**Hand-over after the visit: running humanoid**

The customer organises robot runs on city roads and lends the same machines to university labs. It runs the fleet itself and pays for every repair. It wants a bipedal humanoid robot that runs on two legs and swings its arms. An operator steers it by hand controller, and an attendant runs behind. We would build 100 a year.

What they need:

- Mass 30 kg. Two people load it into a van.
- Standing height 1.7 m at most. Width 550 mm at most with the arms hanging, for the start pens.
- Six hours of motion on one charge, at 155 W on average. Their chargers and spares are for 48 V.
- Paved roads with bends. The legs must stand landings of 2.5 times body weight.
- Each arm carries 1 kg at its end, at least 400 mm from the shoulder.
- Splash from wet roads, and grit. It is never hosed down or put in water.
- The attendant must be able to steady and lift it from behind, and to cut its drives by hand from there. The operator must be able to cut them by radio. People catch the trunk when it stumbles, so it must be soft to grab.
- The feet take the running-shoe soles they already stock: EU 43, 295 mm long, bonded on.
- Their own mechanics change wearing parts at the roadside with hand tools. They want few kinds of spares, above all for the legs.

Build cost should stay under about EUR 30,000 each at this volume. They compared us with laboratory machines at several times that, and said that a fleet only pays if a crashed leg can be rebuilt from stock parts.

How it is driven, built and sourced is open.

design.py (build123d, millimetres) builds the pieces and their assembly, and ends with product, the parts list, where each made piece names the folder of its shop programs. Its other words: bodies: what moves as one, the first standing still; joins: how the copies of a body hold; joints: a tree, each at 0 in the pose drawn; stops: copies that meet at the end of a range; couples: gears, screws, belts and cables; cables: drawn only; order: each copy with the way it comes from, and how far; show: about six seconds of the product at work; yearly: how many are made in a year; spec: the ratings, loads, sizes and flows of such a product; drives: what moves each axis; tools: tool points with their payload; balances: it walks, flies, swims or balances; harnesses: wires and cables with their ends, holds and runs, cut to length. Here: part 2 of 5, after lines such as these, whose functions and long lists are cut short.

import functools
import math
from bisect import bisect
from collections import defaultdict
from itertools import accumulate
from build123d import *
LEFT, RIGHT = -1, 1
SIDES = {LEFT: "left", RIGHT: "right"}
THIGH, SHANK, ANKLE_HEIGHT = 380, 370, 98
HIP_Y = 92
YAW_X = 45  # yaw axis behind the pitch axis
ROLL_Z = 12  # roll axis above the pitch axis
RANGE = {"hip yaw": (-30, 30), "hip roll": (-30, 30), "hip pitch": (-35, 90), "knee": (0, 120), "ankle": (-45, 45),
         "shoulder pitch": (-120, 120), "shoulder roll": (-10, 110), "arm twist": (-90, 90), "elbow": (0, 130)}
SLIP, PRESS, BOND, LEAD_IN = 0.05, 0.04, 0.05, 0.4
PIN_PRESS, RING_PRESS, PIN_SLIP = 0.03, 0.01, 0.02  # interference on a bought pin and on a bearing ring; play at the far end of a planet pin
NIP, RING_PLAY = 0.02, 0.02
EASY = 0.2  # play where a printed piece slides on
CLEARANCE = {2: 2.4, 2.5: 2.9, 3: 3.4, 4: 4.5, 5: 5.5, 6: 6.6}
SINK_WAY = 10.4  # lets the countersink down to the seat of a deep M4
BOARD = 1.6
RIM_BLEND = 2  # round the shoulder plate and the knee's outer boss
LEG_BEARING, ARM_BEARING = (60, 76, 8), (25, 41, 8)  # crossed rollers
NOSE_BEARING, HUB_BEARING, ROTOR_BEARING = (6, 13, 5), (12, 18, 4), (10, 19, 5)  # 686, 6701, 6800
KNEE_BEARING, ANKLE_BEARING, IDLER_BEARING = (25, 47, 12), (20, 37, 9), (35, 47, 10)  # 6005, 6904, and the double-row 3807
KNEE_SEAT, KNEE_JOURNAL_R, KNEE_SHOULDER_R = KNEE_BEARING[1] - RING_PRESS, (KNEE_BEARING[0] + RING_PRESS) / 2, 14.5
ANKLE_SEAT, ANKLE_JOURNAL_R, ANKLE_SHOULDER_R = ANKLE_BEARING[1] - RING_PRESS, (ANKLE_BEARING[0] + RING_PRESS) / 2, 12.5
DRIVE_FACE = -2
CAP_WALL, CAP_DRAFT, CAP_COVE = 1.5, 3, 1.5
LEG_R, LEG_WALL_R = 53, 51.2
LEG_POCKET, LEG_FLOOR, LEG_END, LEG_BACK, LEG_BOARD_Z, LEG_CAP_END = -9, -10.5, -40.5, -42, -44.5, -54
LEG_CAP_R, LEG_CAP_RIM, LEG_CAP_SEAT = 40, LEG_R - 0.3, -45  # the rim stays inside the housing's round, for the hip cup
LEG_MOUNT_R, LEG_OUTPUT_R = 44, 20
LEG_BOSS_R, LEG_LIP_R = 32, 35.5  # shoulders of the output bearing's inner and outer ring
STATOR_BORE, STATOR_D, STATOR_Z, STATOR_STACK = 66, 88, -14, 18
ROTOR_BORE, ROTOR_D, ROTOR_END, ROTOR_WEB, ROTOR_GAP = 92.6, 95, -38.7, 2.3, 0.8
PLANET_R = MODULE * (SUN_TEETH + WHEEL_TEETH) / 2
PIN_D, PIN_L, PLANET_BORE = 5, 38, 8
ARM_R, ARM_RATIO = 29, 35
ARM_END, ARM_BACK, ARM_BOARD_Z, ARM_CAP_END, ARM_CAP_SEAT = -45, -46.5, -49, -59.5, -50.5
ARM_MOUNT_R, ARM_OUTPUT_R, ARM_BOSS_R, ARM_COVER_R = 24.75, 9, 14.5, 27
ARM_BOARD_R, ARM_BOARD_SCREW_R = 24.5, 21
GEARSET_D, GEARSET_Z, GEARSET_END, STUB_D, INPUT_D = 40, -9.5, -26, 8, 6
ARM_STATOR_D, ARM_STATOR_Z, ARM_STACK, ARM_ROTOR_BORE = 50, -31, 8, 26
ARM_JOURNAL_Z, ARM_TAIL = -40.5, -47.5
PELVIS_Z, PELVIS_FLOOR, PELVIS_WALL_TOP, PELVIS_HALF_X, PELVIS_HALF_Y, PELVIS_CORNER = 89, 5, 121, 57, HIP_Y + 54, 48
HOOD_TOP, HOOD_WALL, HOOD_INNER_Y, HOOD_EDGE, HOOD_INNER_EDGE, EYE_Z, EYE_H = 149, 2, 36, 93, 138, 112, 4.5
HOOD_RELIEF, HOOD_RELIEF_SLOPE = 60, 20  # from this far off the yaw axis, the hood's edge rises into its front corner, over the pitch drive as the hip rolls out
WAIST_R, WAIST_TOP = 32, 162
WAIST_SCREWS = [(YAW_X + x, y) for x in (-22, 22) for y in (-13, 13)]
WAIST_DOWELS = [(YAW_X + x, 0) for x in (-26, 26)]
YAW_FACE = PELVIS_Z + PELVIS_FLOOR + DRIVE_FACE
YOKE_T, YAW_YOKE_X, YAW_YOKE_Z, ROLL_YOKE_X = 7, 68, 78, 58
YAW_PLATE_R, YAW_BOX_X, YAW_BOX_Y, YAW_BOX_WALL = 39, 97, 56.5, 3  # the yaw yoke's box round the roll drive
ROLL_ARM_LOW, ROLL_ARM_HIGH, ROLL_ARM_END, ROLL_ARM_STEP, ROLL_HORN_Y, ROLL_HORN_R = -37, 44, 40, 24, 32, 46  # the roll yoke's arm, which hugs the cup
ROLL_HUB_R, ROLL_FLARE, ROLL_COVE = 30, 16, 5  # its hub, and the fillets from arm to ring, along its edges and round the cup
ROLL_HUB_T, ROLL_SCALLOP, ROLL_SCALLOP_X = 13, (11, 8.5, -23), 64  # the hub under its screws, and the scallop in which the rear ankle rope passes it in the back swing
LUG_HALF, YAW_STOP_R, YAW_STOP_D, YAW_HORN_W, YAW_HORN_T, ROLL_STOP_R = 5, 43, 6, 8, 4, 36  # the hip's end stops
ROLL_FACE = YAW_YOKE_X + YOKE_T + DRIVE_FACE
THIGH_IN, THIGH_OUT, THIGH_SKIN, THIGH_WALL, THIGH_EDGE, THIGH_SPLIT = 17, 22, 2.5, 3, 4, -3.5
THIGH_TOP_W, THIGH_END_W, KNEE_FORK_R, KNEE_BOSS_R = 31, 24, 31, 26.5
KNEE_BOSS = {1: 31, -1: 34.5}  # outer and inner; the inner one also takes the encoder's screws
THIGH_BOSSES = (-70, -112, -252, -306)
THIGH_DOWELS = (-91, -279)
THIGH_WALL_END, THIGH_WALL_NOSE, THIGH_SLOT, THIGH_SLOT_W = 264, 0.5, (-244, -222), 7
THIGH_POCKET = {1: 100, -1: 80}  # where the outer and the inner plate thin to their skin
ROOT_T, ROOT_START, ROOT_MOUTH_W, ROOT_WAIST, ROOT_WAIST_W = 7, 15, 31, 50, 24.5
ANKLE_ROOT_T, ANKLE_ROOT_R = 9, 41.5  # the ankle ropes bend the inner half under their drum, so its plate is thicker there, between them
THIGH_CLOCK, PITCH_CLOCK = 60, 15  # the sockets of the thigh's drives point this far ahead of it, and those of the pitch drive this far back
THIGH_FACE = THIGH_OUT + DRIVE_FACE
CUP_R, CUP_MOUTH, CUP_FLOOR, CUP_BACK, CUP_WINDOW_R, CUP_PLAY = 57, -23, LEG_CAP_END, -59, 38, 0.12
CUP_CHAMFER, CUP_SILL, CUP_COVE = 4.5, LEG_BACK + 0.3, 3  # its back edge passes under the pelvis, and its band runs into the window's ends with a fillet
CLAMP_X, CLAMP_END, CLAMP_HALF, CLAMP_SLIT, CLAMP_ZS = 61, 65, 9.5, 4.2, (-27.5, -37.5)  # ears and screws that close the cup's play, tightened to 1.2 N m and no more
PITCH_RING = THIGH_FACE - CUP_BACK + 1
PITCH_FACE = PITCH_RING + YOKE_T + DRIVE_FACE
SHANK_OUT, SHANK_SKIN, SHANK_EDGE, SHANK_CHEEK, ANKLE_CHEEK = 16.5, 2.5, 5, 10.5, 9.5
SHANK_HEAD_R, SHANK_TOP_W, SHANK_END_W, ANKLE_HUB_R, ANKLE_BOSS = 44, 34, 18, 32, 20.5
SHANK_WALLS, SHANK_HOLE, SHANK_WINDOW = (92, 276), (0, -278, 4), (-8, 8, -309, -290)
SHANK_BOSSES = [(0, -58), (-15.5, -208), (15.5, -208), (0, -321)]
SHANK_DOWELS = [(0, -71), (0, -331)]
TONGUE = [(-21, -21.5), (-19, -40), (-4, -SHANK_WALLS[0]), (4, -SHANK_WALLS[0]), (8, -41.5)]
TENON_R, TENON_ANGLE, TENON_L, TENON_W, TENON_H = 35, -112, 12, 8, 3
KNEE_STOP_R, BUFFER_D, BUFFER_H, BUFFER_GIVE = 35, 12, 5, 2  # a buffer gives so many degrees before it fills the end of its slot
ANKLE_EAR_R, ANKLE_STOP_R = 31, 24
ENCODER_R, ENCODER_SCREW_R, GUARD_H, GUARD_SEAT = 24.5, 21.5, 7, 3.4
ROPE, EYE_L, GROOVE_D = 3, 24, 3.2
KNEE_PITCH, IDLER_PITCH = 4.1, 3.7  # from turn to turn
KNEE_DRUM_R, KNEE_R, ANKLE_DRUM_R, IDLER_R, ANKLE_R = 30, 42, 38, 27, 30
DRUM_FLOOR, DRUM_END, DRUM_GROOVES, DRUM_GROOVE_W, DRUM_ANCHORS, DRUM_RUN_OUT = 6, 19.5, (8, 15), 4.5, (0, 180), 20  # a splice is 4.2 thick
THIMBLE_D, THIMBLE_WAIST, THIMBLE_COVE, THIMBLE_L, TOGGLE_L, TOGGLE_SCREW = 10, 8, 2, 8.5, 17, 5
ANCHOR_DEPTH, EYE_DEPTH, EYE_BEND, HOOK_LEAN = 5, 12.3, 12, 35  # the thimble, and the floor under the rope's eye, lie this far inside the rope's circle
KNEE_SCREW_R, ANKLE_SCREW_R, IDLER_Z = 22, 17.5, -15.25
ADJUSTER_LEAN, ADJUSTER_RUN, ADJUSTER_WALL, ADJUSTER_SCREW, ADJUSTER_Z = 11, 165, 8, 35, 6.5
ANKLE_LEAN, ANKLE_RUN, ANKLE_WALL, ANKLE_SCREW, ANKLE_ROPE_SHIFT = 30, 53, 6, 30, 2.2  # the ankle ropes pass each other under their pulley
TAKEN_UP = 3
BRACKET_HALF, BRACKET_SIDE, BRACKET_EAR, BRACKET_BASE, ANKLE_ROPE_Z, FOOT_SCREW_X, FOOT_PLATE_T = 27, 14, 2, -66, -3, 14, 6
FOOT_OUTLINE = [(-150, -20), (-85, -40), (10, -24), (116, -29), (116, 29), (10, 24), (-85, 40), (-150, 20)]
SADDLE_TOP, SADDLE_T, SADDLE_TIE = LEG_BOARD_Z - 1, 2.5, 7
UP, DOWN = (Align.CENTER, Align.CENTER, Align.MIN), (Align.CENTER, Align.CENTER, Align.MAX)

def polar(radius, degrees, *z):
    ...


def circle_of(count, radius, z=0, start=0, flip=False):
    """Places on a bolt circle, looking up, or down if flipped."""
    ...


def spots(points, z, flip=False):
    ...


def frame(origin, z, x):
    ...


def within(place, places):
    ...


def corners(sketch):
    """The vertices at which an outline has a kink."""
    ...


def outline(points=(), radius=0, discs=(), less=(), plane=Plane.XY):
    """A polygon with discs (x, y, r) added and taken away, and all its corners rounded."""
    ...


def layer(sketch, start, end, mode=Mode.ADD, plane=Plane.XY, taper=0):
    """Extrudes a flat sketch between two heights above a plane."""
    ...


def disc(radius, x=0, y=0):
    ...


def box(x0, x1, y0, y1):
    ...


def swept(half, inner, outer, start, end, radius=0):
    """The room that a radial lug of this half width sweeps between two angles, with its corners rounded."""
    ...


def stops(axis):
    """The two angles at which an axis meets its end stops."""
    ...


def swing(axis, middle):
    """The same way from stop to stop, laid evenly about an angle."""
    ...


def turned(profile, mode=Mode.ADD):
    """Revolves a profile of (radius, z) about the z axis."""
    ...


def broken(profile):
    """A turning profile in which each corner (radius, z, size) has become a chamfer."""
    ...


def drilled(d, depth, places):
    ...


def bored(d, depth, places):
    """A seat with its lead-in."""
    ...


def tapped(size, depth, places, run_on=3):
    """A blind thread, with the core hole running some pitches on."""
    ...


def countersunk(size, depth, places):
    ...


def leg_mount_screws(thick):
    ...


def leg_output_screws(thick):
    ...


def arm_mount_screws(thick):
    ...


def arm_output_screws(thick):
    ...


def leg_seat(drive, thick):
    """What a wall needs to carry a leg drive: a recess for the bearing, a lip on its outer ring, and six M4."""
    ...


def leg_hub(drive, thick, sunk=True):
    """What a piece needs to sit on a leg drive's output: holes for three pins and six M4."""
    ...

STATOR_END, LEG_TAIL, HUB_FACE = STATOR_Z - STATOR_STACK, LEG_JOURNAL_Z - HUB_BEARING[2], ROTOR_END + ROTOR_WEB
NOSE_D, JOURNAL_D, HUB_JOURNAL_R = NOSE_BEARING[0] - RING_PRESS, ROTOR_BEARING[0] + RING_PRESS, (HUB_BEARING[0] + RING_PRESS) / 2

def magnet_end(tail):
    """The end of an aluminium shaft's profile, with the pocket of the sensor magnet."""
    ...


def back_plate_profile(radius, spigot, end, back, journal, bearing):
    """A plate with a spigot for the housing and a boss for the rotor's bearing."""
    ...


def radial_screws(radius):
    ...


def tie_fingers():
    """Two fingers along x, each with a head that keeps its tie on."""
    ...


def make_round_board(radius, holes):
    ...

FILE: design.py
def make_leg_rotor():
    gap_r = STATOR_D / 2 + 0.4
    with BuildPart() as rotor:
        turned([(gap_r, STATOR_Z - 0.5), (ROTOR_D / 2, STATOR_Z - 0.5), (ROTOR_D / 2, ROTOR_END), (ROTOR_BORE / 2, ROTOR_END), (ROTOR_BORE / 2, HUB_FACE),
                (gap_r + 1.4, HUB_FACE), (gap_r + 1.4, STATOR_END), (gap_r, STATOR_END)])
        with Locations(*circle_of(42, gap_r, STATOR_Z)):
            Box(2.4, 1, STATOR_STACK, align=DOWN, mode=Mode.SUBTRACT)  # between the magnets
    return rotor.part


# ---------------------------------------------------------------- arm drive

ARM_SEAT_R, ARM_SEAT_Z, ARM_BORE_R = (ARM_BEARING[1] + RING_PLAY) / 2, NIP - ARM_BEARING[2], (ARM_STATOR_D + BOND) / 2
ARM_WAISTS = [(26.5, -37.5, -20), (23, -23, -12)]  # radius, from, to
ARM_HOUSING = broken([(ARM_SEAT_R, DRIVE_FACE, LEAD_IN), (ARM_R, DRIVE_FACE, 0.5), (ARM_R, ARM_END), (ARM_BORE_R, ARM_END, 0.3), (ARM_BORE_R, ARM_STATOR_Z),
                      (ARM_BORE_R - 1, ARM_STATOR_Z), (ARM_BORE_R - 1, GEARSET_END), ((GEARSET_D - PRESS) / 2, GEARSET_END, LEAD_IN), ((GEARSET_D - PRESS) / 2, GEARSET_Z),
                      (GEARSET_D / 2 - 2, GEARSET_Z), (GEARSET_D / 2 - 2, ARM_SEAT_Z), (ARM_SEAT_R, ARM_SEAT_Z)])
ARM_FLANGE = broken([((STUB_D - PRESS) / 2, 0), ((ARM_BEARING[0] - RING_PLAY) / 2, 0, LEAD_IN), ((ARM_BEARING[0] - RING_PLAY) / 2, ARM_SEAT_Z),
                     (ARM_BOSS_R, ARM_SEAT_Z), (ARM_BOSS_R, GEARSET_Z), ((STUB_D - PRESS) / 2, GEARSET_Z)])
ARM_SHAFT = broken([(0, GEARSET_END + 6), ((INPUT_D + PRESS) / 2, GEARSET_END + 6, 0.3), ((INPUT_D + PRESS) / 2, GEARSET_END), (5, GEARSET_END), (5, ARM_STATOR_Z + 3), (14.5, ARM_STATOR_Z + 3),
                    (14.5, ARM_STATOR_Z + 2), ((ARM_ROTOR_BORE - BOND) / 2, ARM_STATOR_Z + 2), ((ARM_ROTOR_BORE - BOND) / 2, ARM_JOURNAL_Z + 1.5, LEAD_IN), (6, ARM_JOURNAL_Z + 1.5),
                    (6, ARM_JOURNAL_Z), (JOURNAL_D / 2, ARM_JOURNAL_Z), (JOURNAL_D / 2, ARM_TAIL, 0.3), *magnet_end(ARM_TAIL)])


def grooved(root, start, end):
    revolve(outline(box(root, root + 20, start, end), plane=Plane.XZ), Axis.Z, mode=Mode.SUBTRACT)


def make_arm_housing():
    with BuildPart() as housing:
        turned(ARM_HOUSING)
        for waist in ARM_WAISTS:
            grooved(*waist)
        tapped(3, 6, arm_mount_screws(0))
        tapped(2, 5.5, circle_of(3, ARM_COVER_R, ARM_END, 60, flip=True))
    return housing.part


def make_arm_flange():
    with BuildPart() as flange:
        turned(ARM_FLANGE)
        drilled(3, -GEARSET_Z, arm_output_screws(0))
        drilled(3 - PIN_PRESS, -GEARSET_Z, [Pos(ARM_OUTPUT_R, 0)])
    return flange.part


def make_arm_shaft():
    """Its nose is knurled for the gear set's sun."""
    with BuildPart() as shaft:
        turned(ARM_SHAFT)
    return shaft.part


def make_arm_back_plate():
    with BuildPart() as plate:
        turned(back_plate_profile(ARM_R, ARM_BORE_R, ARM_END, ARM_BACK, ARM_JOURNAL_Z, ROTOR_BEARING))
        with Locations(*circle_of(2, ARM_BOARD_SCREW_R, ARM_BACK, 90)):
            Cylinder(2.75, ARM_BACK - ARM_BOARD_Z, align=DOWN)
        drilled(2.5, 5, circle_of(2, ARM_BOARD_SCREW_R, ARM_BOARD_Z, 90, flip=True))
        drilled(2.2, 2.5, circle_of(3, ARM_COVER_R, ARM_BACK, 60, flip=True))
        layer(outline(box(-23.5, -14, -7, 7), 3.2), ARM_BACK, ARM_END + 1, Mode.SUBTRACT)  # way of the phase leads
    return plate.part


ARM_CAP = broken([(0, ARM_BACK), (ARM_R, ARM_BACK), (ARM_R - 0.3, ARM_CAP_END, 1.5), (0, ARM_CAP_END)])
ARM_CAP_ROOM = broken([(0, ARM_BACK), (ARM_R - CAP_WALL, ARM_BACK), (ARM_R - CAP_WALL - 0.3, ARM_CAP_END + CAP_WALL, 0.6), (0, ARM_CAP_END + CAP_WALL)])
ARM_CAP_HOLES = 2.2, ARM_BACK - ARM_CAP_SEAT, circle_of(3, ARM_COVER_R, ARM_BACK, 60)


def arm_cap_openings():
    """Bays for the three screws, and a window for the two plugs."""
    with BuildPart() as openings:
        for k in range(3):
            layer(Rot(0, 0, 60 + 120 * k) * outline(box(ARM_COVER_R - 3, ARM_R + 4, -2.6, 2.6), 1), ARM_CAP_END, ARM_CAP_SEAT, taper=CAP_DRAFT)
        layer(outline(box(16.5, ARM_R + 8, -15.5, 15.5), 1.5), ARM_CAP_END - 1, ARM_BOARD_Z, taper=CAP_DRAFT)
    return openings.part


def make_arm_cap():
    with BuildPart() as cap:
        turned(ARM_CAP)
        turned(ARM_CAP_ROOM, Mode.SUBTRACT)
        for k in range(3):
            layer(Rot(0, 0, 60 + 120 * k) * outline(box(ARM_BOARD_R + 0.3, ARM_R + 4, -3.9, 3.9)), ARM_CAP_END, ARM_BACK, taper=1)
        turned(ARM_CAP, Mode.INTERSECT)
        for opening in arm_cap_openings().solids().sort_by(Axis.X):
            add(opening, mode=Mode.SUBTRACT)
        drilled(*ARM_CAP_HOLES)
    return cap.part


def make_arm_board():
    return make_round_board(ARM_BOARD_R, circle_of(2, ARM_BOARD_SCREW_R, BOARD, 90))


def make_ring(inner, outer, start, end):
    with BuildPart() as ring:
        turned(box(inner, outer, start, end))
    return ring.part


def make_gearset_carrier():
    with BuildPart() as carrier:
        turned(broken([(0, 2.5), (STUB_D / 2, 2.5, LEAD_IN), (STUB_D / 2, GEARSET_Z), (16.3, GEARSET_Z), (16.3, GEARSET_END + 0.5), (5.2, GEARSET_END + 0.5), (5.2, GEARSET_END + 8.2), (0, GEARSET_END + 8.2)]))
    return carrier.part


def make_gearset_sun():
    with BuildPart() as sun:
        turned(box(0, 5, GEARSET_END, GEARSET_END + 8))
        drilled(INPUT_D, 6.5, spots([(0, 0)], GEARSET_END, flip=True))
    return sun.part


# ---------------------------------------------------------------- pelvis and hips; the origin is the hip's middle

ACROSS = Plane.YZ  # sketches in y and z, extruded rearward
ALONG = Plane.XZ  # sketches in x and z, extruded to the left


def yaw_case(side):
    return frame((YAW_X, 0, YAW_FACE), (0, 0, -1), (1, -side, 0))


def roll_case(side):
    return frame((ROLL_FACE, 0, ROLL_Z), (-1, 0, 0), (0, *polar(1, 90 - 30 * side)))


def pitch_case(side):
    x, z = polar(1, PITCH_CLOCK - 90)
    return frame((0, side * PITCH_FACE, 0), (0, -side, 0), (x, 0, z))


YAW_OUTPUT = frame((YAW_X, 0, YAW_FACE), (0, 0, -1), (-1, 0, 0))
ROLL_OUTPUT = frame((ROLL_FACE, 0, ROLL_Z), (-1, 0, 0), (0, 0, 1))
CUP_OUTPUT = Pos(0, 0, THIGH_FACE - PITCH_FACE)
CUP_HUB = CUP_FLOOR - THIGH_FACE + PITCH_FACE


def cup_profile(band_r):
    bore, hub = LEG_R + CUP_PLAY / 2, THIGH_FACE - PITCH_FACE
    band = [(band_r, LEG_BACK - 1), (CUP_R, LEG_BACK - 1)] if band_r > CUP_R else []
    return broken([(bore, CUP_MOUTH, 0.6), (band_r, CUP_MOUTH), *band, (CUP_R, CUP_BACK, CUP_CHAMFER), (LEG_BOSS_R, CUP_BACK, 0.8), (LEG_BOSS_R, hub, LEAD_IN),
                   (12, hub), (12, CUP_FLOOR), (LEG_CAP_R + 3.8, CUP_FLOOR), (bore, LEG_BACK - 5.5)])


def clamp_screws(y=CLAMP_HALF):
    return [frame((CLAMP_X, y, z), (0, 1, 0), (1, 0, 0)) for z in CLAMP_ZS]


def yaw_stop(side, z):
    return Pos(YAW_X - YAW_STOP_R, side * HIP_Y, z)


def eye_screws(side, out):
    return [frame((YAW_X + way * (PELVIS_HALF_X + out), side * HIP_Y, EYE_Z), (way, 0, 0), (0, 0, 1)) for way in (-1, 1)]


def make_pelvis():
    front, back, floor = YAW_X - PELVIS_HALF_X, YAW_X + PELVIS_HALF_X, PELVIS_Z + PELVIS_FLOOR
    with BuildPart() as pelvis:
        layer(outline(box(front, back, -PELVIS_HALF_Y, PELVIS_HALF_Y), PELVIS_CORNER), PELVIS_Z, floor)
        for x in (front, back - 3.5):
            layer(outline(box(x, x + 3.5, PELVIS_CORNER - PELVIS_HALF_Y, PELVIS_HALF_Y - PELVIS_CORNER)), floor, PELVIS_WALL_TOP)
        layer(disc(WAIST_R, YAW_X), floor, WAIST_TOP)
        layer(outline(box(YAW_X - 16, YAW_X + 16, 4 - WAIST_R, WAIST_R - 4), 13), floor, WAIST_TOP, Mode.SUBTRACT)
        layer(outline(box(YAW_X - 12, YAW_X + 12, -WAIST_R - 1, WAIST_R + 1)), PELVIS_WALL_TOP + 9, WAIST_TOP, Mode.SUBTRACT)  # way of the leg harnesses
        tapped(6, 12, spots(WAIST_SCREWS, WAIST_TOP))
        drilled(PIN_D - PIN_PRESS, 11, spots(WAIST_DOWELS, WAIST_TOP))
        for side in SIDES:
            leg_seat(Pos(0, side * HIP_Y) * yaw_case(side), PELVIS_FLOOR)
            drilled(3, 3.5, eye_screws(side, 0))
            drilled(YAW_STOP_D - PIN_PRESS, PELVIS_FLOOR, [yaw_stop(side, floor)])
    return pelvis.part


def hood_block(grow, radius):
    """The rounded box of the left hood, or the room in it."""
    with BuildPart() as block:
        layer(outline(box(YAW_X - PELVIS_HALF_X - grow, YAW_X + PELVIS_HALF_X + grow, -PELVIS_HALF_Y - 0.3 - grow, grow - HOOD_WALL - HOOD_INNER_Y)), HOOD_EDGE, HOOD_TOP - HOOD_WALL + grow)
        fillet(block.edges().filter_by(Axis.Z).group_by(Axis.Y)[0], 18 + grow)
        top = block.edges().group_by(Axis.Z)[-1]
        fillet(top.sort_by(Axis.Y)[:-1], radius)
    return block.part


def make_hood(side=LEFT):
    with BuildPart() as hood:
        add(hood_block(HOOD_WALL, 15))
        add(hood_block(0, 15 - HOOD_WALL), mode=Mode.SUBTRACT)
        layer(outline(box(YAW_X - PELVIS_HALF_X, YAW_X + PELVIS_HALF_X, -HOOD_INNER_Y - 3, 0)), PELVIS_Z, HOOD_INNER_EDGE, Mode.SUBTRACT)  # it lifts over the yaw drive
        layer(outline(box(YAW_X - 16, YAW_X + 16, -HOOD_INNER_Y - 3, 0)), PELVIS_Z, HOOD_TOP - HOOD_WALL, Mode.SUBTRACT)
        corner = Pos(YAW_X, -HIP_Y, HOOD_EDGE) * Rot(0, 0, 225) * Pos(HOOD_RELIEF, 0) * Rot(0, -HOOD_RELIEF_SLOPE, 0)
        layer(outline(box(0, 30, -40, 40)), -10, 0, Mode.SUBTRACT, Plane(corner))
        sill = YAW_FACE - SADDLE_TOP
        layer(outline(box(-HIP_Y - 15, -HIP_Y + 15, sill, HOOD_TOP + 5), 3), YAW_X + 38, YAW_X + 70, Mode.SUBTRACT, ACROSS)  # way to the roll drive
        for finger in tie_fingers():
            layer(Pos(YAW_X + PELVIS_HALF_X, -HIP_Y) * finger, sill - SADDLE_T, sill)
        with Locations(*eye_screws(LEFT, HOOD_WALL)):
            Cone(18, 15, EYE_H, align=UP)
        drilled(CLEARANCE[3], HOOD_WALL + EYE_H, eye_screws(LEFT, HOOD_WALL + EYE_H))
        if side == RIGHT:
            mirror(about=Plane.XZ, mode=Mode.REPLACE)
    return hood.part


def make_yaw_yoke():
    """A ring for the roll drive under a plate on the yaw drive, and a box round the roll drive that braces the two."""
    top, back, wall = PELVIS_Z - 1, YAW_YOKE_X + YOKE_T, YAW_BOX_WALL
    with BuildPart() as yoke:
        face = outline(box(-YAW_BOX_Y, YAW_BOX_Y, ROLL_Z - 8, top), 2)
        flank = [(YAW_BOX_Y, 0), (YAW_BOX_Y, -8), polar(LEG_R, -30)]
        ring = outline(flank + [(-y, z) for y, z in flank[::-1]], discs=[(0, 0, LEG_R)]) - outline(box(-60, 60, -70, -LEG_MOUNT_R))
        layer(face + Pos(0, ROLL_Z) * ring, YAW_YOKE_X, back, plane=ACROSS)
        layer(disc(30, 0, ROLL_Z - 68), YAW_YOKE_X, YAW_YOKE_X + 3.5, Mode.SUBTRACT, ACROSS)  # for the thigh and its rear rope in the back swing
        layer(face - disc(LEG_R + 1, 0, ROLL_Z), back, YAW_BOX_X, plane=ACROSS)
        for way in (-1, 1):
            pocket = outline(box(way * 9, way * (YAW_BOX_Y - wall), ROLL_Z, top - 4), 4.2, less=[(0, ROLL_Z, LEG_R + 1 + wall)])
            layer(pocket, back - 2, YAW_BOX_X, Mode.SUBTRACT, ACROSS)
        with BuildSketch() as plate:
            flank = [(YAW_X - 13, 36), (YAW_YOKE_X, 46), (YAW_YOKE_X, 60), (YAW_BOX_X, 60)]
            add(outline(flank + [(x, -y) for x, y in flank[::-1]], discs=[(YAW_X, 0, YAW_PLATE_R)]))
            fillet([v for v in plate.vertices() if abs(abs(v.Y) - 46) < 0.01], 10)
            for way, angle in zip((-1, 1), swing("hip yaw", 180)):  # the yaw axis stops on two horns
                add(Pos(YAW_X, 0) * Rot(0, 0, angle) * outline(box(0, YAW_STOP_R + 2, way * YAW_STOP_D / 2, way * (YAW_STOP_D / 2 + YAW_HORN_W)), 1.5))
            fillet([v for v in corners(plate.sketch_local) if v.X < YAW_X - LEG_OUTPUT_R], 3.2)
        layer(plate.sketch & outline(box(0, YAW_YOKE_X, -60, 60)), YAW_YOKE_Z, top)
        layer(outline(box(0, YAW_X - LEG_OUTPUT_R - 3, -60, 60)), YAW_YOKE_Z, top - YAW_HORN_T, Mode.SUBTRACT)  # the hip cup rolls under them
        layer(disc(LEG_BOSS_R, YAW_X), top, YAW_FACE)
        layer(outline(box(-LUG_HALF, LUG_HALF, ROLL_Z + ROLL_STOP_R, ROLL_Z + ROLL_HORN_R - 0.5), 1), ROLL_YOKE_X + 1, YAW_YOKE_X, plane=ACROSS)  # the roll axis stops on this lug
        leg_hub(YAW_OUTPUT, YAW_FACE - YAW_YOKE_Z, sunk=False)
        drilled(22, YAW_FACE - YAW_YOKE_Z, spots([(YAW_X, 0)], YAW_FACE))
        leg_seat(roll_case(LEFT), YOKE_T)
    return yoke.part


def roll_ring():
    """The ring of the pitch drive, with tangents to the back of the arm."""
    heels = [(ROLL_YOKE_X + YOKE_T, z) for z in (ROLL_ARM_LOW, ROLL_ARM_END)]
    touch = [polar(LEG_R, math.degrees(math.atan2(z, x) + math.copysign(math.acos(LEG_R / math.hypot(x, z)), z))) for x, z in heels]
    return outline([touch[0], *heels, touch[1]], discs=[(0, 0, LEG_R)])


def make_roll_yoke(side=LEFT):
    """An arm of crescent section takes the roll drive's output round the hip cup, and flares into the ring of the pitch drive."""
    back, outer, low = ROLL_YOKE_X + YOKE_T, PITCH_RING + YOKE_T, ROLL_Z - ROLL_HUB_R
    with BuildPart() as yoke:
        with BuildSketch() as profile:
            add(outline([(0, low), (-ROLL_ARM_STEP, low), (-ROLL_ARM_STEP - 24, ROLL_ARM_LOW), (-PITCH_RING, ROLL_ARM_LOW), (-PITCH_RING, -60), (-outer, -60), (-outer, 60),
                         (-PITCH_RING, 60), (-PITCH_RING, ROLL_ARM_END - 4), (-40, ROLL_ARM_HIGH), (0, ROLL_ARM_HIGH)], discs=[(0, ROLL_Z, ROLL_HUB_R)]))
            fillet([v for v in corners(profile.sketch_local) if v.X < 0 and ROLL_ARM_LOW - 1 < v.Y < ROLL_ARM_HIGH - 1], ROLL_FLARE)
            add(Pos(0, ROLL_Z) * (disc(ROLL_HORN_R) & outline([(-60, 0), polar(ROLL_HUB_R, -20), (ROLL_HORN_Y, 9), (ROLL_HORN_Y, 60), (-60, 60)])))
            fillet([v for v in corners(profile.sketch_local) if v.X > -60], 4.2)
        layer(profile.sketch - Pos(0, ROLL_Z) * swept(LUG_HALF, ROLL_STOP_R - 2.5, 70, *(90 + stop for stop in stops("hip roll")), 4.2), 20, back, plane=ACROSS)
        layer(outline(box(0, ROLL_YOKE_X, ROLL_ARM_HIGH, 70)), -ROLL_HORN_Y, 60, Mode.SUBTRACT, ALONG)
        layer(outline(box(0, back, -60, 60)) - roll_ring(), PITCH_RING - ROLL_FLARE, outer, Mode.SUBTRACT, ALONG)
        with BuildSketch() as room:
            add(outline(box(0, ROLL_YOKE_X, -PITCH_RING, ROLL_HORN_Y)))
            fillet(room.vertices().group_by(Axis.X)[-1].sort_by(Axis.Y)[0], ROLL_COVE)
        revolve(room.sketch, Axis.Y, mode=Mode.SUBTRACT)
        layer(roll_ring(), PITCH_RING, outer, plane=ALONG)
        lug = Rot(0, 0, 270 - THIGH_CLOCK - sum(RANGE["hip pitch"]) / 2) * outline(box(CUP_WINDOW_R + 5, LEG_R - 1, -LUG_HALF, LUG_HALF), 1)
        layer(lug, PITCH_RING - 5, PITCH_RING, plane=ALONG)  # the pitch axis stops on it, in the cup's window
        layer(disc(LEG_BOSS_R, 0, ROLL_Z), ROLL_YOKE_X, ROLL_FACE, plane=ACROSS)
        leg_hub(ROLL_OUTPUT, ROLL_HUB_T)
        drilled(2 * LEG_OUTPUT_R + 12, 20, [ROLL_OUTPUT * Pos(0, 0, ROLL_HUB_T + 20)])
        layer(disc(*ROLL_SCALLOP), 0, ROLL_SCALLOP_X, Mode.SUBTRACT, ACROSS)
        leg_seat(pitch_case(LEFT), YOKE_T)
        if side == RIGHT:
            mirror(about=Plane.XZ, mode=Mode.REPLACE)
    return yoke.part


def make_hip_cup():
    """Sits on the pitch drive's output. The knee drive goes in until its cap meets the floor; the slit band clamps its housing, and two screws key the two together."""
    with BuildPart() as cup:
        turned(cup_profile(CUP_R))
        ears = outline(box(CUP_R - 5, CLAMP_END + 9, -CLAMP_HALF, CLAMP_HALF), 2.2, discs=[(0, 0, CUP_R)]) & outline(box(CUP_R - 3.2, CLAMP_END, -15, 15))
        layer(ears, LEG_BACK, CUP_MOUTH)
        leg_hub(CUP_OUTPUT, CUP_HUB)
        layer(swept(LUG_HALF, CUP_WINDOW_R, CLAMP_END + 9, *swing("hip pitch", 0), 4.5), CUP_BACK, CUP_SILL, Mode.SUBTRACT)  # for the plugs; its ends are the pitch stops
        sill = cup.edges().filter_by(GeomType.LINE).filter_by_position(Axis.Z, CUP_SILL - 0.1, CUP_SILL + 0.1)
        fillet(sill.group_by(Axis.X)[0], CUP_COVE)
        layer(outline(box(LEG_R - 5, CLAMP_END, -CLAMP_SLIT / 2, CLAMP_SLIT / 2)), LEG_BACK, CUP_MOUTH, Mode.SUBTRACT)
        drilled(CLEARANCE[4], CLAMP_HALF, clamp_screws())
        drilled(4, CLAMP_HALF, clamp_screws(0))
        countersunk(4, 5, radial_screws(CUP_R))
    return cup.part


# ---------------------------------------------------------------- thigh and knee

AXLE_R, AXLE_BORE_R, COLLAR_R, IDLER_TOP = 13, 8, 15.5, IDLER_Z + IDLER_BEARING[2]
IDLER_SEAT_R, IDLER_JOURNAL_R, IDLER_SHOULDER_R = (IDLER_BEARING[1] - RING_PRESS) / 2, (IDLER_BEARING[0] - RING_PLAY) / 2, 19
KNEE_PULLEY = broken([(AXLE_R, SHANK_CHEEK, LEAD_IN), (KNEE_R + 3, SHANK_CHEEK, 0.5), (KNEE_R + 3, THIGH_SPLIT, 0.5), (IDLER_SHOULDER_R, THIGH_SPLIT), (IDLER_SHOULDER_R, IDLER_TOP),
                      (IDLER_JOURNAL_R, IDLER_TOP), (IDLER_JOURNAL_R, IDLER_Z + 0.2, LEAD_IN), (AXLE_R, IDLER_Z + 0.2)])
IDLER = broken([(IDLER_SEAT_R, -SHANK_OUT, LEAD_IN), (IDLER_R + 2, -SHANK_OUT), (IDLER_R + 2, THIGH_SPLIT - 0.5), (IDLER_SEAT_R - 1.2, THIGH_SPLIT - 0.5),
                (IDLER_SEAT_R - 1.2, IDLER_TOP), (IDLER_SEAT_R, IDLER_TOP)])
KNEE_MIDDLE, IDLER_MIDDLE = (SHANK_CHEEK + THIGH_SPLIT) / 2, (IDLER_Z + IDLER_TOP) / 2
KNEE_SPACER = [(KNEE_JOURNAL_R + SLIP, IDLER_Z), (IDLER_SHOULDER_R, IDLER_Z), (IDLER_SHOULDER_R, -SHANK_OUT), (KNEE_SHOULDER_R, -SHANK_OUT), (KNEE_SHOULDER_R, -THIGH_IN), (KNEE_JOURNAL_R + SLIP, -THIGH_IN)]
KNEE_AXLE_END = 2 - KNEE_BOSS[-1]
KNEE_AXLE = broken([(0, -26), (AXLE_BORE_R, -26), (AXLE_BORE_R, KNEE_BOSS[1] + 1), (KNEE_JOURNAL_R, KNEE_BOSS[1] + 1, 0.8), (KNEE_JOURNAL_R, THIGH_IN), (KNEE_SHOULDER_R, THIGH_IN),
                    (KNEE_SHOULDER_R, SHANK_OUT), (COLLAR_R - SLIP / 2, SHANK_OUT, 0.3), (COLLAR_R - SLIP / 2, SHANK_CHEEK), (AXLE_R + PRESS, SHANK_CHEEK), (AXLE_R + PRESS, THIGH_SPLIT + 1),
                    (AXLE_R - RING_PLAY / 2, THIGH_SPLIT), (AXLE_R - RING_PLAY / 2, IDLER_Z + 0.2, 0.2), (KNEE_JOURNAL_R, IDLER_Z + 0.2), (KNEE_JOURNAL_R, KNEE_AXLE_END, 0.5),
                    *magnet_end(KNEE_AXLE_END)])


def turns(middle, pitch, side):
    """Where the rope that goes all round a sheave comes on and where it leaves, and where the other rope lies."""
    return [middle + side * k * pitch for k in (1, 0, -1)]


def lanes(middle, pitch, side):
    """The rope that bears the robot's weight has a round groove of its own, and the other a lane for both its turns."""
    on, off, single = turns(middle, pitch, side)
    return sorted([(min(on, off), max(on, off)), (single, single)])


def lane_mouth(radius, ways):
    """The recess between a sheave's flanges, down to the land between its grooves."""
    return radius + 1, ways[0][0] - GROOVE_D / 2, ways[-1][1] + GROOVE_D / 2

def rope_grooves(radius, ways, width=GROOVE_D):
    """Sections of round-bottomed grooves; in each, the rope's middle lies from one height to another."""
    with BuildSketch(Plane.XZ) as sketch:
        for start, end in ways:
            centre = radius - ROPE / 2 + width / 2
            add(outline(box(centre, centre + 5, start - width / 2, end + width / 2), discs=[(centre, z, width / 2) for z in {start, end}]))
            if end > start:
                add(outline(box(centre - width / 2, centre, start, end)))
    return sketch.sketch


def sheave(radius, ways):
    grooved(*lane_mouth(radius, ways))
    revolve(rope_grooves(radius, ways), Axis.Z, mode=Mode.SUBTRACT)


def thigh_case(outward, ahead=-1):
    """The knee drive (outward 1) or the ankle drive (-1) on the thigh; ahead is the way that the thigh's x points forward."""
    return frame((0, 0, outward * THIGH_FACE), (0, 0, -outward), polar(1, ahead * THIGH_CLOCK - 90, 0))


def taper(top_w, end_w, length, start, end, inset=0):
    """The stretch of a tapering limb between two distances from its upper axis."""
    half = lambda s: top_w + (end_w - top_w) * s / length - inset
    return [(-half(start), -start), (-half(end), -end), (half(end), -end), (half(start), -start)]


def thigh_taper(start, end, inset=0):
    return taper(THIGH_TOP_W, THIGH_END_W, THIGH, start, end, inset)


def thigh_outline(inset=0):
    return outline(thigh_taper(0, THIGH, inset), 30 + inset, discs=[(0, 0, LEG_R - inset), (0, -THIGH, KNEE_FORK_R - inset)])


def thigh_pocket(way):
    """The hollow in a thigh half's plate, round its upper rib."""
    start = THIGH_POCKET[way]
    rib = [(5.5, -start), (5.5, THIGH_BOSSES[1] - 6), (-5.5, THIGH_BOSSES[1] - 6), (-5.5, -start)]
    return outline(thigh_taper(start, THIGH - 48, THIGH_WALL) + rib, 5.4)


def thigh_plate(way):
    """The side of a thigh half, with the drive's seat at the hip and the 6005 seat at the knee."""
    with BuildPart() as plate:
        layer(thigh_outline(), way * THIGH_IN, way * THIGH_OUT)
        fillet(plate.edges().group_by(Axis.Z)[-1 if way > 0 else 0], THIGH_EDGE)
        layer(disc(KNEE_BOSS_R, 0, -THIGH), way * THIGH_OUT, way * KNEE_BOSS[way])
        if way > 0:
            fillet(plate.edges().group_by(Axis.Z)[-1], RIM_BLEND)
        layer(thigh_pocket(way), way * THIGH_IN, way * (THIGH_OUT - THIGH_SKIN), Mode.SUBTRACT)
        inside = spots([(0, -THIGH)], way * THIGH_IN, flip=way > 0)
        bored(KNEE_SEAT, KNEE_BEARING[2], inside)
        drilled(KNEE_BEARING[1] - 10, KNEE_BOSS[way] - THIGH_IN, inside)
        leg_seat(thigh_case(way), THIGH_OUT - THIGH_IN)
    return plate.part


def thigh_ribs():
    """Two ribs between the crossed knee ropes, on which the halves meet."""
    return [outline(box(-5.5, 5.5, end - 6, start + 6), 5.4) for start, end in (THIGH_BOSSES[:2], THIGH_BOSSES[2:])]


def thigh_wall():
    """The wall round the outer half, with its ends rounded for the hand."""
    with BuildSketch() as wall:
        add((thigh_outline() - thigh_outline(THIGH_WALL)) & outline(box(-60, 60, -THIGH_WALL_END, 60)))
        add(outline(box(-20, 20, 0, 60)), mode=Mode.SUBTRACT)  # the knee ropes are hooked on through the gap at its top
        fillet(corners(wall.sketch_local), THIGH_WALL_NOSE)
    return wall.sketch


def thigh_root():
    """The outer half from the lower screws of the knee drive to its pocket."""
    with BuildSketch() as above:  # the thimbles slide into the drum here
        add(outline(box(-60, 60, -ROOT_START, 60)) & disc(LEG_R - THIGH_WALL))
        fillet(corners(above.sketch_local), 5.4)
    with BuildSketch() as root:
        add(thigh_outline() & outline(box(-60, 60, -THIGH_POCKET[1] - 6, 0)))
        for room in (above.sketch, thigh_pocket(1)):
            add(room, mode=Mode.SUBTRACT)
    return root.sketch


def knee_rope_way():
    """The room that the root leaves for the two knee ropes."""
    flank = [(ROOT_MOUTH_W, -ROOT_START), (ROOT_WAIST_W, -ROOT_WAIST), *thigh_taper(THIGH_POCKET[1], THIGH, THIGH_WALL)[:1:-1]]
    return outline(flank + [(-x, y) for x, y in flank[::-1]])


def make_outer_thigh():
    with BuildPart() as half:
        add(thigh_plate(1))
        layer(thigh_wall(), -1, THIGH_IN)
        layer(thigh_root(), THIGH_FACE - DRUM_END, THIGH_IN)  # it ends level with the knee drum, clear of the ankle drum
        layer(knee_rope_way(), -1, THIGH_OUT - ROOT_T, Mode.SUBTRACT)
        drilled(2 * LEG_LIP_R, THIGH_OUT + 1, [thigh_case(1) * Pos(0, 0, THIGH_FACE + 1)])
        drilled(SINK_WAY, THIGH_IN + 1, within(thigh_case(1), leg_mount_screws(THIGH_OUT + 1)))
        lug = outline(box(-BUFFER_D / 2, BUFFER_D / 2, KNEE_STOP_R - BUFFER_D / 2 + 0.5, KNEE_STOP_R + BUFFER_D / 2 - 0.8), 1)
        layer(Pos(0, -THIGH) * lug, SHANK_OUT - BUFFER_H + 0.5, THIGH_IN)  # the knee stops on it
        layer(outline(box(-THIGH_SLOT_W / 2, THIGH_SLOT_W / 2, *THIGH_SLOT), 3.4), THIGH_IN, THIGH_OUT, Mode.SUBTRACT)
        for rib in thigh_ribs():
            layer(rib, THIGH_SPLIT, THIGH_OUT - THIGH_SKIN)
        heads = spots([(0, y) for y in THIGH_BOSSES], THIGH_OUT)
        drilled(CLEARANCE[4], THIGH_OUT - THIGH_SPLIT, heads)
        drilled(8, 4, heads)
        drilled(4 + SLIP, 8, spots([(0, y) for y in THIGH_DOWELS], THIGH_SPLIT, flip=True))
    return half.part


def ankle_root():
    """The inner half from the ankle drum to its pocket, round the lowest screw of the drive."""
    with BuildSketch() as root:
        add(outline(thigh_taper(ROOT_START, THIGH_POCKET[-1], THIGH_WALL), less=[(0, 0, ANKLE_ROOT_R), (0, -LEG_MOUNT_R, SINK_WAY / 2)]))
        fillet([v for v in corners(root.sketch_local) if v.Y > -LEG_MOUNT_R], 1.5)
        add(thigh_ribs()[0])
        fillet(corners(root.sketch_local), 5.4)
    return root.sketch


def make_inner_thigh():
    with BuildPart() as half:
        add(thigh_plate(-1))
        layer(ankle_root(), -THIGH_IN, ANKLE_ROOT_T - THIGH_OUT)
        layer(outline(box(-5.5, 5.5, THIGH_BOSSES[-1] - 6, -LEG_MOUNT_R - 8), 5.4), THIGH_SKIN - THIGH_OUT, THIGH_SPLIT)
        layer(outline(box(-3.5, 3.5, THIGH_BOSSES[2] + 7, THIGH_BOSSES[1] - 7), 3.4), THIGH_SKIN - THIGH_OUT, THIGH_SPLIT, Mode.SUBTRACT)
        tapped(4, 10, spots([(0, y) for y in THIGH_BOSSES], THIGH_SPLIT))
        drilled(4 - PIN_PRESS, 8, spots([(0, y) for y in THIGH_DOWELS], THIGH_SPLIT))
        drilled(2.5, KNEE_BOSS[-1] - THIGH_IN, within(Pos(0, -THIGH), circle_of(2, ENCODER_SCREW_R, -THIGH_IN)))
    return half.part


def drum_profile(radius):
    rim, bore = radius + 2, radius - 14
    step = [(LEG_BOSS_R, 3.5), (rim, 3.5, 0.5)] if rim > LEG_BOSS_R else []
    return broken([(10, 0), (LEG_BOSS_R, 0, LEAD_IN), *step, (rim, DRUM_END, 0.5), (bore, DRUM_END), (bore, DRUM_FLOOR), (10, DRUM_FLOOR)])


def drum_bend(radius):
    """The centre of the bend between a groove's floor and its flat: how far from the axis, and at what angle from the thimble."""
    reach = radius - ROPE / 2 - 0.1 - EYE_BEND
    return reach, math.degrees(math.acos((radius - EYE_DEPTH - EYE_BEND) / reach))


def drum_flat(radius):
    """What a disc cutter takes out of a groove, so that its floor runs out in a flat under the thimble."""
    reach, angle = drum_bend(radius)
    bends, ends = ([polar(r, way * angle) for way in (-1, 1)] for r in (reach, reach + EYE_BEND + DRUM_RUN_OUT))
    sector = outline([(0, 0), ends[0], (3 * radius, 0), ends[1]], discs=[(*end, DRUM_RUN_OUT) for end in ends])
    return sector - outline(box(0, radius - EYE_DEPTH, bends[0][1], bends[1][1]), discs=[(*bend, EYE_BEND) for bend in bends])


def thimbles(radius):
    """Each looks along the slot by which it leaves its hook."""
    return [Rot(0, 0, angle) * Pos(radius - ANCHOR_DEPTH, 0, z) * Rot(0, 0, way * HOOK_LEAN) for angle, z, way in zip(DRUM_ANCHORS, DRUM_GROOVES, (-1, 1))]


def drum_screws(radius, thick):
    """The small drum has no screw behind its outer hook, so that the thin flange stays whole there"""
    behind = Vector(polar(LEG_OUTPUT_R, DRUM_ANCHORS[1] - 30, thick))
    return [screw for screw in leg_output_screws(thick) if radius > LEG_BOSS_R or screw.position != behind]


def make_drum(radius=KNEE_DRUM_R):
    """Each rope lies in its own round groove, and draws the thimble in its eye into a hook in the groove's two flanges"""
    seat, reach = (THIMBLE_D + EASY) / 2, (THIMBLE_L + EASY) / 2
    with BuildPart() as drum:
        turned(drum_profile(radius))
        revolve(rope_grooves(radius, [(z, z) for z in DRUM_GROOVES], DRUM_GROOVE_W), Axis.Z, mode=Mode.SUBTRACT)
        for angle, z in zip(DRUM_ANCHORS, DRUM_GROOVES):
            layer(Rot(0, 0, angle) * drum_flat(radius), z - DRUM_GROOVE_W / 2, z + DRUM_GROOVE_W / 2, Mode.SUBTRACT)
        for place, span in zip(thimbles(radius), ((-DRUM_END, reach), (-reach, DRUM_END))):
            layer(outline(box(0, 20, -seat, seat), discs=[(0, 0, seat)]), *span, Mode.SUBTRACT, Plane(place))
        if radius > LEG_BOSS_R:  # the large drum is hollow between its hooks
            for angle in DRUM_ANCHORS:
                layer(swept(0, LEG_OUTPUT_R - 4, radius - 4.5, angle + 50, angle + 130, 4.2), DRUM_FLOOR, DRUM_END, Mode.SUBTRACT)
        drilled(PIN_D + SLIP, 4.5, circle_of(3, PLANET_R, flip=True))
        drilled(SINK_WAY, DRUM_END - DRUM_FLOOR, drum_screws(radius, DRUM_END))
        countersunk(4, DRUM_FLOOR, drum_screws(radius, DRUM_FLOOR))
    return drum.part


def thimble_profile(length):
    return broken([(0, -length / 2), (THIMBLE_D / 2, -length / 2, 0.3), (THIMBLE_D / 2, length / 2, 0.3), (0, length / 2)])


def make_thimble(length=THIMBLE_L):
    """A barrel with a round waist for a rope's eye"""
    with BuildPart() as thimble:
        turned(thimble_profile(length))
        revolve(Plane.XZ * disc(THIMBLE_COVE, THIMBLE_WAIST / 2 + THIMBLE_COVE), Axis.Z, mode=Mode.SUBTRACT)
    return thimble.part


def toggle_screws(run):
    """The two screws beside a rope, whose toggle lies along z and is drawn toward +x."""
    return [frame((run, 0, way * TOGGLE_SCREW), (1, 0, 0), (0, 1, 0)) for way in (-1, 1)]


def adjuster_screws(places):
    return [screw for place in places for screw in within(place, toggle_screws(0))]


def toggles(places, screw):
    return [place * Pos(THIMBLE_D / 2 + TAKEN_UP - screw, 0) for place in places]


def make_toggle():
    """The long thimble at a rope's far end"""
    with BuildPart() as toggle:
        add(make_thimble(TOGGLE_L))
        drilled(4, THIMBLE_D, toggle_screws(THIMBLE_D / 2))
    return toggle.part


TONGUE_SCREW = polar(TENON_R, TENON_ANGLE)


def tenon(play=0, side=LEFT):
    with BuildSketch() as sketch:
        with Locations(Rot(0, 0, 90 - side * (TENON_ANGLE - 90)) * Pos(TENON_R, 0)):
            SlotOverall(TENON_L + play, TENON_W + play, rotation=90)
    return sketch.sketch


def tongue_screw(z, side=LEFT):
    return spots([(-side * TONGUE_SCREW[0], TONGUE_SCREW[1])], z)


def make_knee_pulley(side=LEFT):
    with BuildPart() as pulley:
        turned(KNEE_PULLEY)
        sheave(KNEE_R, lanes(KNEE_MIDDLE, KNEE_PITCH, side))
        drilled(5, SHANK_CHEEK - THIGH_SPLIT, circle_of(6, KNEE_SCREW_R, SHANK_CHEEK))
        drilled(18, SHANK_CHEEK - THIGH_SPLIT, spots([polar(29, 60 * k - 30) for k in range(5)], SHANK_CHEEK))
        drilled(CLEARANCE[5], SHANK_CHEEK - THIGH_SPLIT, tongue_screw(SHANK_CHEEK, side))
        layer(tenon(SLIP, side), THIGH_SPLIT, THIGH_SPLIT + TENON_H + 0.3, Mode.SUBTRACT)
    return pulley.part


def make_idler():
    """The right one is the left one turned over."""
    with BuildPart() as idler:
        turned(IDLER)
        sheave(IDLER_R, lanes(IDLER_MIDDLE, IDLER_PITCH, LEFT))
    return idler.part


def make_knee_spacer():
    with BuildPart() as spacer:
        turned(KNEE_SPACER)
    return spacer.part


def make_knee_axle():
    with BuildPart() as axle:
        turned(KNEE_AXLE)
    return axle.part


def make_encoder_board():
    return make_round_board(ENCODER_R, circle_of(2, ENCODER_SCREW_R, BOARD))


def make_encoder_guard():
    with BuildPart() as guard:
        turned(broken([(ENCODER_R, 0), (ENCODER_R, GUARD_H, 2), (0, GUARD_H), (0, GUARD_H - 1.5), (17.5, GUARD_H - 1.5), (17.5, 0)]))
        for way in (-1, 1):  # open over the two plugs and their latches
            layer(outline(box(-7, 7, way * 13, way * (ENCODER_R + 3)), 2), 0, GUARD_H, Mode.SUBTRACT)
        drilled(CLEARANCE[2.5], GUARD_H, circle_of(2, ENCODER_SCREW_R, GUARD_H))
        for turn in (0, 180):
            layer(Rot(0, 0, turn) * outline(box(ENCODER_SCREW_R - 2.7, ENCODER_R + 4, -2.7, 2.7), 2.6), GUARD_SEAT, GUARD_H, Mode.SUBTRACT)
    return guard.part


# ---------------------------------------------------------------- shank and foot

ANKLE_BORE_R, ANKLE_AXLE_END = (ANKLE_BEARING[0] + SLIP) / 2, -ANKLE_CHEEK - ANKLE_BEARING[2]
ANKLE_PULLEY = broken([(ANKLE_BORE_R, BRACKET_EAR, 0.3), (ANKLE_R + 2, BRACKET_EAR, LEAD_IN), (ANKLE_R + 2, 0.5 - ANKLE_CHEEK, LEAD_IN), (ANKLE_SHOULDER_R, 0.5 - ANKLE_CHEEK),
                       (ANKLE_SHOULDER_R, -ANKLE_CHEEK), (ANKLE_BORE_R, -ANKLE_CHEEK)])
ANKLE_LANES = [(ANKLE_ROPE_Z + way * ANKLE_ROPE_SHIFT,) * 2 for way in (-1, 1)]
ANKLE_AXLE = broken([(0, -10), (6, -10), (6, ANKLE_BOSS), (ANKLE_JOURNAL_R, ANKLE_BOSS, 0.5), (ANKLE_JOURNAL_R, ANKLE_CHEEK), ((ANKLE_BEARING[0] + PRESS) / 2, ANKLE_CHEEK - 0.5),
                     ((ANKLE_BEARING[0] + PRESS) / 2, BRACKET_EAR + 0.5), (ANKLE_JOURNAL_R, BRACKET_EAR), (ANKLE_JOURNAL_R, ANKLE_AXLE_END, 0.5), *magnet_end(ANKLE_AXLE_END)])


def shank_taper(start, end, inset=0):
    return taper(SHANK_TOP_W, SHANK_END_W, SHANK, start, end, inset)


def shank_outline():
    return outline(shank_taper(0, SHANK), 14, discs=[(0, 0, SHANK_HEAD_R), (0, -SHANK, ANKLE_HUB_R)])


def knee_adjusters():
    """Where the screws bear on the anchor rib, with x along the ropes toward the foot."""
    return [Rot(0, 0, -way * ADJUSTER_LEAN) * frame((way * KNEE_R, -ADJUSTER_RUN, ADJUSTER_Z), (1, 0, 0), (0, -1, 0)) for way in (-1, 1)]


def buffer_angles():
    """Where the two buffers lie in the left shank's head."""
    clear = math.degrees(math.asin(BUFFER_D / KNEE_STOP_R)) - BUFFER_GIVE
    return [90 - stop + way * clear for stop, way in zip(stops("knee"), (1, -1))]


def shank_ribs():
    return [outline(box(-5, 5, SHANK_DOWELS[0][1] - 7, SHANK_BOSSES[0][1] + 7), 4.9), outline(box(-LUG_HALF, LUG_HALF, SHANK_DOWELS[1][1] - 5.5, SHANK_BOSSES[-1][1] + 6), 4.9)]


def anchor_rib():
    """A chevron across the outer half, square to both knee ropes, and the web that braces its middle."""
    lean = math.radians(ADJUSTER_LEAN)
    apex, thick = -ADJUSTER_RUN / math.cos(lean), ADJUSTER_WALL / math.cos(lean)
    chevron = outline([(x, apex - abs(x) * math.tan(lean) + up) for x, up in ((-40, 0), (0, 0), (40, 0), (40, thick), (0, thick), (-40, thick))])
    return chevron + outline(box(-1.5, 1.5, apex + 1, SHANK_DOWELS[0][1]))


def tongue():
    """It reaches up between the ankle ropes; at the deepest bend one of them passes its slanted end."""
    return outline(TONGUE, 3.2)


def shank_room(way):
    """The hollow of a half shank, round its ribs and bosses."""
    with BuildSketch() as room:
        add(outline(shank_taper(62, SHANK_WALLS[1] - 8, SHANK_SKIN), less=[(x + math.copysign(3.5, x), y, 7.5) for x, y in SHANK_BOSSES if x]))
        for rib in (shank_ribs()[0], anchor_rib() if way > 0 else tongue()):
            add(rib, mode=Mode.SUBTRACT)
        fillet(corners(room.sketch_local), 3.2)
    return room.sketch


def shank_shell(way):
    """A half of the shank: a channel that ends in a cheek with the 6904 seat."""
    with BuildPart() as shell:
        layer(shank_outline(), way * SHANK_CHEEK, way * SHANK_OUT)
        fillet(shell.edges().group_by(Axis.Z)[-1 if way > 0 else 0], SHANK_EDGE)
        walls = outline(shank_taper(*SHANK_WALLS)) - outline(shank_taper(SHANK_WALLS[1] - 20, SHANK, SHANK_SKIN))
        for sketch in (walls, *shank_ribs(), *[outline(box(-5, 5, -ADJUSTER_RUN, SHANK_DOWELS[0][1]))] * (way > 0)):
            layer(sketch, 0, way * SHANK_CHEEK)
        layer(shank_room(way), 0, way * (SHANK_OUT - SHANK_SKIN), Mode.SUBTRACT)
        layer(outline(box(*SHANK_WINDOW), 3.2) + outline(discs=[SHANK_HOLE]), 0, way * SHANK_OUT, Mode.SUBTRACT)
        layer(disc(ENCODER_R, 0, -SHANK), way * ANKLE_CHEEK, way * ANKLE_BOSS)
        inside = spots([(0, -SHANK)], way * ANKLE_CHEEK, flip=way > 0)
        bored(ANKLE_SEAT, ANKLE_BEARING[2], inside)
        drilled(ANKLE_BEARING[1] - 5, ANKLE_BOSS - ANKLE_CHEEK, inside)
    return shell.part


def make_outer_shank(side=LEFT):
    straight, bent = buffer_angles()
    with BuildPart() as half:
        add(shank_shell(1))
        layer(outline(box(-LUG_HALF, LUG_HALF, -SHANK, SHANK_BOSSES[-1][1]), 3.2, discs=[(0, -SHANK, ENCODER_R)]) - disc(ENCODER_R - 2, 0, -SHANK), ANKLE_CHEEK, SHANK_CHEEK)
        layer(outline(box(-LUG_HALF, LUG_HALF, ANKLE_STOP_R - SHANK, SHANK_DOWELS[1][1] + 3), 2), BRACKET_EAR + 0.5, SHANK_CHEEK)  # the ankle stops on it
        with BuildSketch(Plane.XY.offset(SHANK_OUT)):  # the thigh's lug runs here
            SlotArc(CenterArc((0, 0), KNEE_STOP_R, bent, straight - bent), BUFFER_D)
        extrude(amount=-BUFFER_H, mode=Mode.SUBTRACT)
        bored(2 * COLLAR_R, SHANK_OUT - SHANK_CHEEK, spots([(0, 0)], SHANK_CHEEK, flip=True))
        countersunk(5, SHANK_OUT - SHANK_CHEEK, circle_of(6, KNEE_SCREW_R, SHANK_OUT) + tongue_screw(SHANK_OUT))
        countersunk(4, SHANK_OUT, spots(SHANK_BOSSES, SHANK_OUT))
        drilled(4 - PIN_PRESS, 8, spots(SHANK_DOWELS, 0, flip=True))
        drilled(CLEARANCE[4], ADJUSTER_WALL + 2, adjuster_screws(knee_adjusters()))
        if side == RIGHT:
            mirror(about=Plane.YZ, mode=Mode.REPLACE)
    return half.part


def make_inner_shank(side=LEFT):
    """It starts below the idler, and its tongue is tenoned and screwed to the knee pulley."""
    with BuildPart() as half:
        add(shank_shell(-1))
        with BuildSketch() as kept:
            add(outline(box(-33, 33, -2 * SHANK, -SHANK_WALLS[0] + 12), 8) + tongue())
            fillet(corners(kept.sketch_local), 3.2)
        layer(kept.sketch, -ANKLE_BOSS, 0, Mode.INTERSECT)
        layer(tongue(), -SHANK_CHEEK, THIGH_SPLIT)
        layer(tenon(), THIGH_SPLIT, THIGH_SPLIT + TENON_H)
        tapped(5, 10, tongue_screw(THIGH_SPLIT + TENON_H))
        tapped(4, 10, spots(SHANK_BOSSES, 0))
        drilled(4 + SLIP, 8, spots(SHANK_DOWELS, 0))
        for window in (box(-20, 20, -159, -127), box(-18, 18, -198, -168)):  # fingers reach the knee's toggles here, and a key their screws
            layer(outline(window, 5), -SHANK_OUT, 0, Mode.SUBTRACT)
        drilled(2.5, ANKLE_BOSS - ANKLE_CHEEK, within(Pos(0, -SHANK), circle_of(2, ENCODER_SCREW_R, -ANKLE_CHEEK)))
        if side == RIGHT:
            mirror(about=Plane.YZ, mode=Mode.REPLACE)
    return half.part


def ankle_adjusters():
    return [Rot(0, 0, -way * ANKLE_LEAN) * frame((way * ANKLE_RUN, -ANKLE_R, ANKLE_ROPE_Z - way * ANKLE_ROPE_SHIFT), (0, 0, 1), (way, 0, 0)) for way in (-1, 1)]


def make_foot_bracket():
    face, shoulder, eye, barrel = ANKLE_CHEEK - 0.5, -ANKLE_HUB_R - 1, THIMBLE_WAIST / 2 + ROPE + 0.5, THIMBLE_D / 2 + 0.5
    flank = [(BRACKET_HALF, 0), *(tuple((ankle_adjusters()[1] * Pos(0, across)).position)[:2] for across in (9, -8)), (BRACKET_HALF, BRACKET_BASE)]
    with BuildPart() as bracket:
        side = outline(flank + [(-x, y) for x, y in flank[::-1]], discs=[(0, 0, ANKLE_EAR_R)])
        with BuildSketch() as ear:
            add(side)
            fillet([v for v in corners(ear.sketch_local) if v.Y > BRACKET_BASE + 1], 3.2)
        layer(ear.sketch - swept(LUG_HALF, ANKLE_STOP_R - 1, 50, *swing("ankle", 90), 3.2), BRACKET_EAR, face)
        layer(ear.sketch & outline(box(-50, 50, BRACKET_BASE, shoulder)), -BRACKET_SIDE, BRACKET_SIDE)
        layer(disc(ANKLE_SHOULDER_R), face, ANKLE_CHEEK)
        layer(outline(box(-9, 9, -61, -51), 4.9), -BRACKET_SIDE, BRACKET_SIDE, Mode.SUBTRACT)
        layer(outline(box(-17, 17, shoulder - 7, 0)), -BRACKET_SIDE, BRACKET_EAR, Mode.SUBTRACT)
        for place in ankle_adjusters():  # bays for the ropes' eyes and toggles
            z = place.position.Z
            layer(outline(box(-ANKLE_SCREW - 10, -ANKLE_WALL, -eye, eye), 3.2), -BRACKET_SIDE - z, BRACKET_EAR - z, Mode.SUBTRACT, Plane(place))
            layer(outline(box(-ANKLE_SCREW - 0.5, -ANKLE_WALL, -barrel, barrel), 4.5), 0, TOGGLE_L / 2 + 0.3, Mode.SUBTRACT, Plane(place))
        bored(ANKLE_BEARING[0], ANKLE_CHEEK - BRACKET_EAR, spots([(0, 0)], ANKLE_CHEEK))
        countersunk(4, face - BRACKET_EAR, circle_of(3, ANKLE_SCREW_R, face, 90))
        drilled(4 + SLIP, face - BRACKET_EAR, circle_of(3, ANKLE_SCREW_R, face, 30))
        drilled(CLEARANCE[4], ANKLE_WALL + 2, adjuster_screws(ankle_adjusters()))
        tapped(6, 9, [frame((way * FOOT_SCREW_X, BRACKET_BASE, 0), (0, -1, 0), (1, 0, 0)) for way in (-1, 1)])
    return bracket.part


def make_ankle_pulley():
    with BuildPart() as pulley:
        turned(ANKLE_PULLEY)
        sheave(ANKLE_R, ANKLE_LANES)
        drilled(4, BRACKET_EAR + ANKLE_CHEEK, circle_of(3, ANKLE_SCREW_R, BRACKET_EAR, 90))
        drilled(4 - PIN_PRESS, BRACKET_EAR + ANKLE_CHEEK, circle_of(3, ANKLE_SCREW_R, BRACKET_EAR, 30))
        drilled(10, BRACKET_EAR + ANKLE_CHEEK, circle_of(6, 20.5, BRACKET_EAR))
    return pulley.part


def make_ankle_axle():
    with BuildPart() as axle:
        turned(ANKLE_AXLE)
    return axle.part


def foot_plate_outline():
    return outline(FOOT_OUTLINE, 19) - outline(box(52, 100, -12, 12), 11.9)


def make_foot_plate():
    with BuildPart() as plate:
        layer(foot_plate_outline(), 0, FOOT_PLATE_T)
        countersunk(6, FOOT_PLATE_T, circle_of(2, FOOT_SCREW_X, flip=True))
    return plate.part
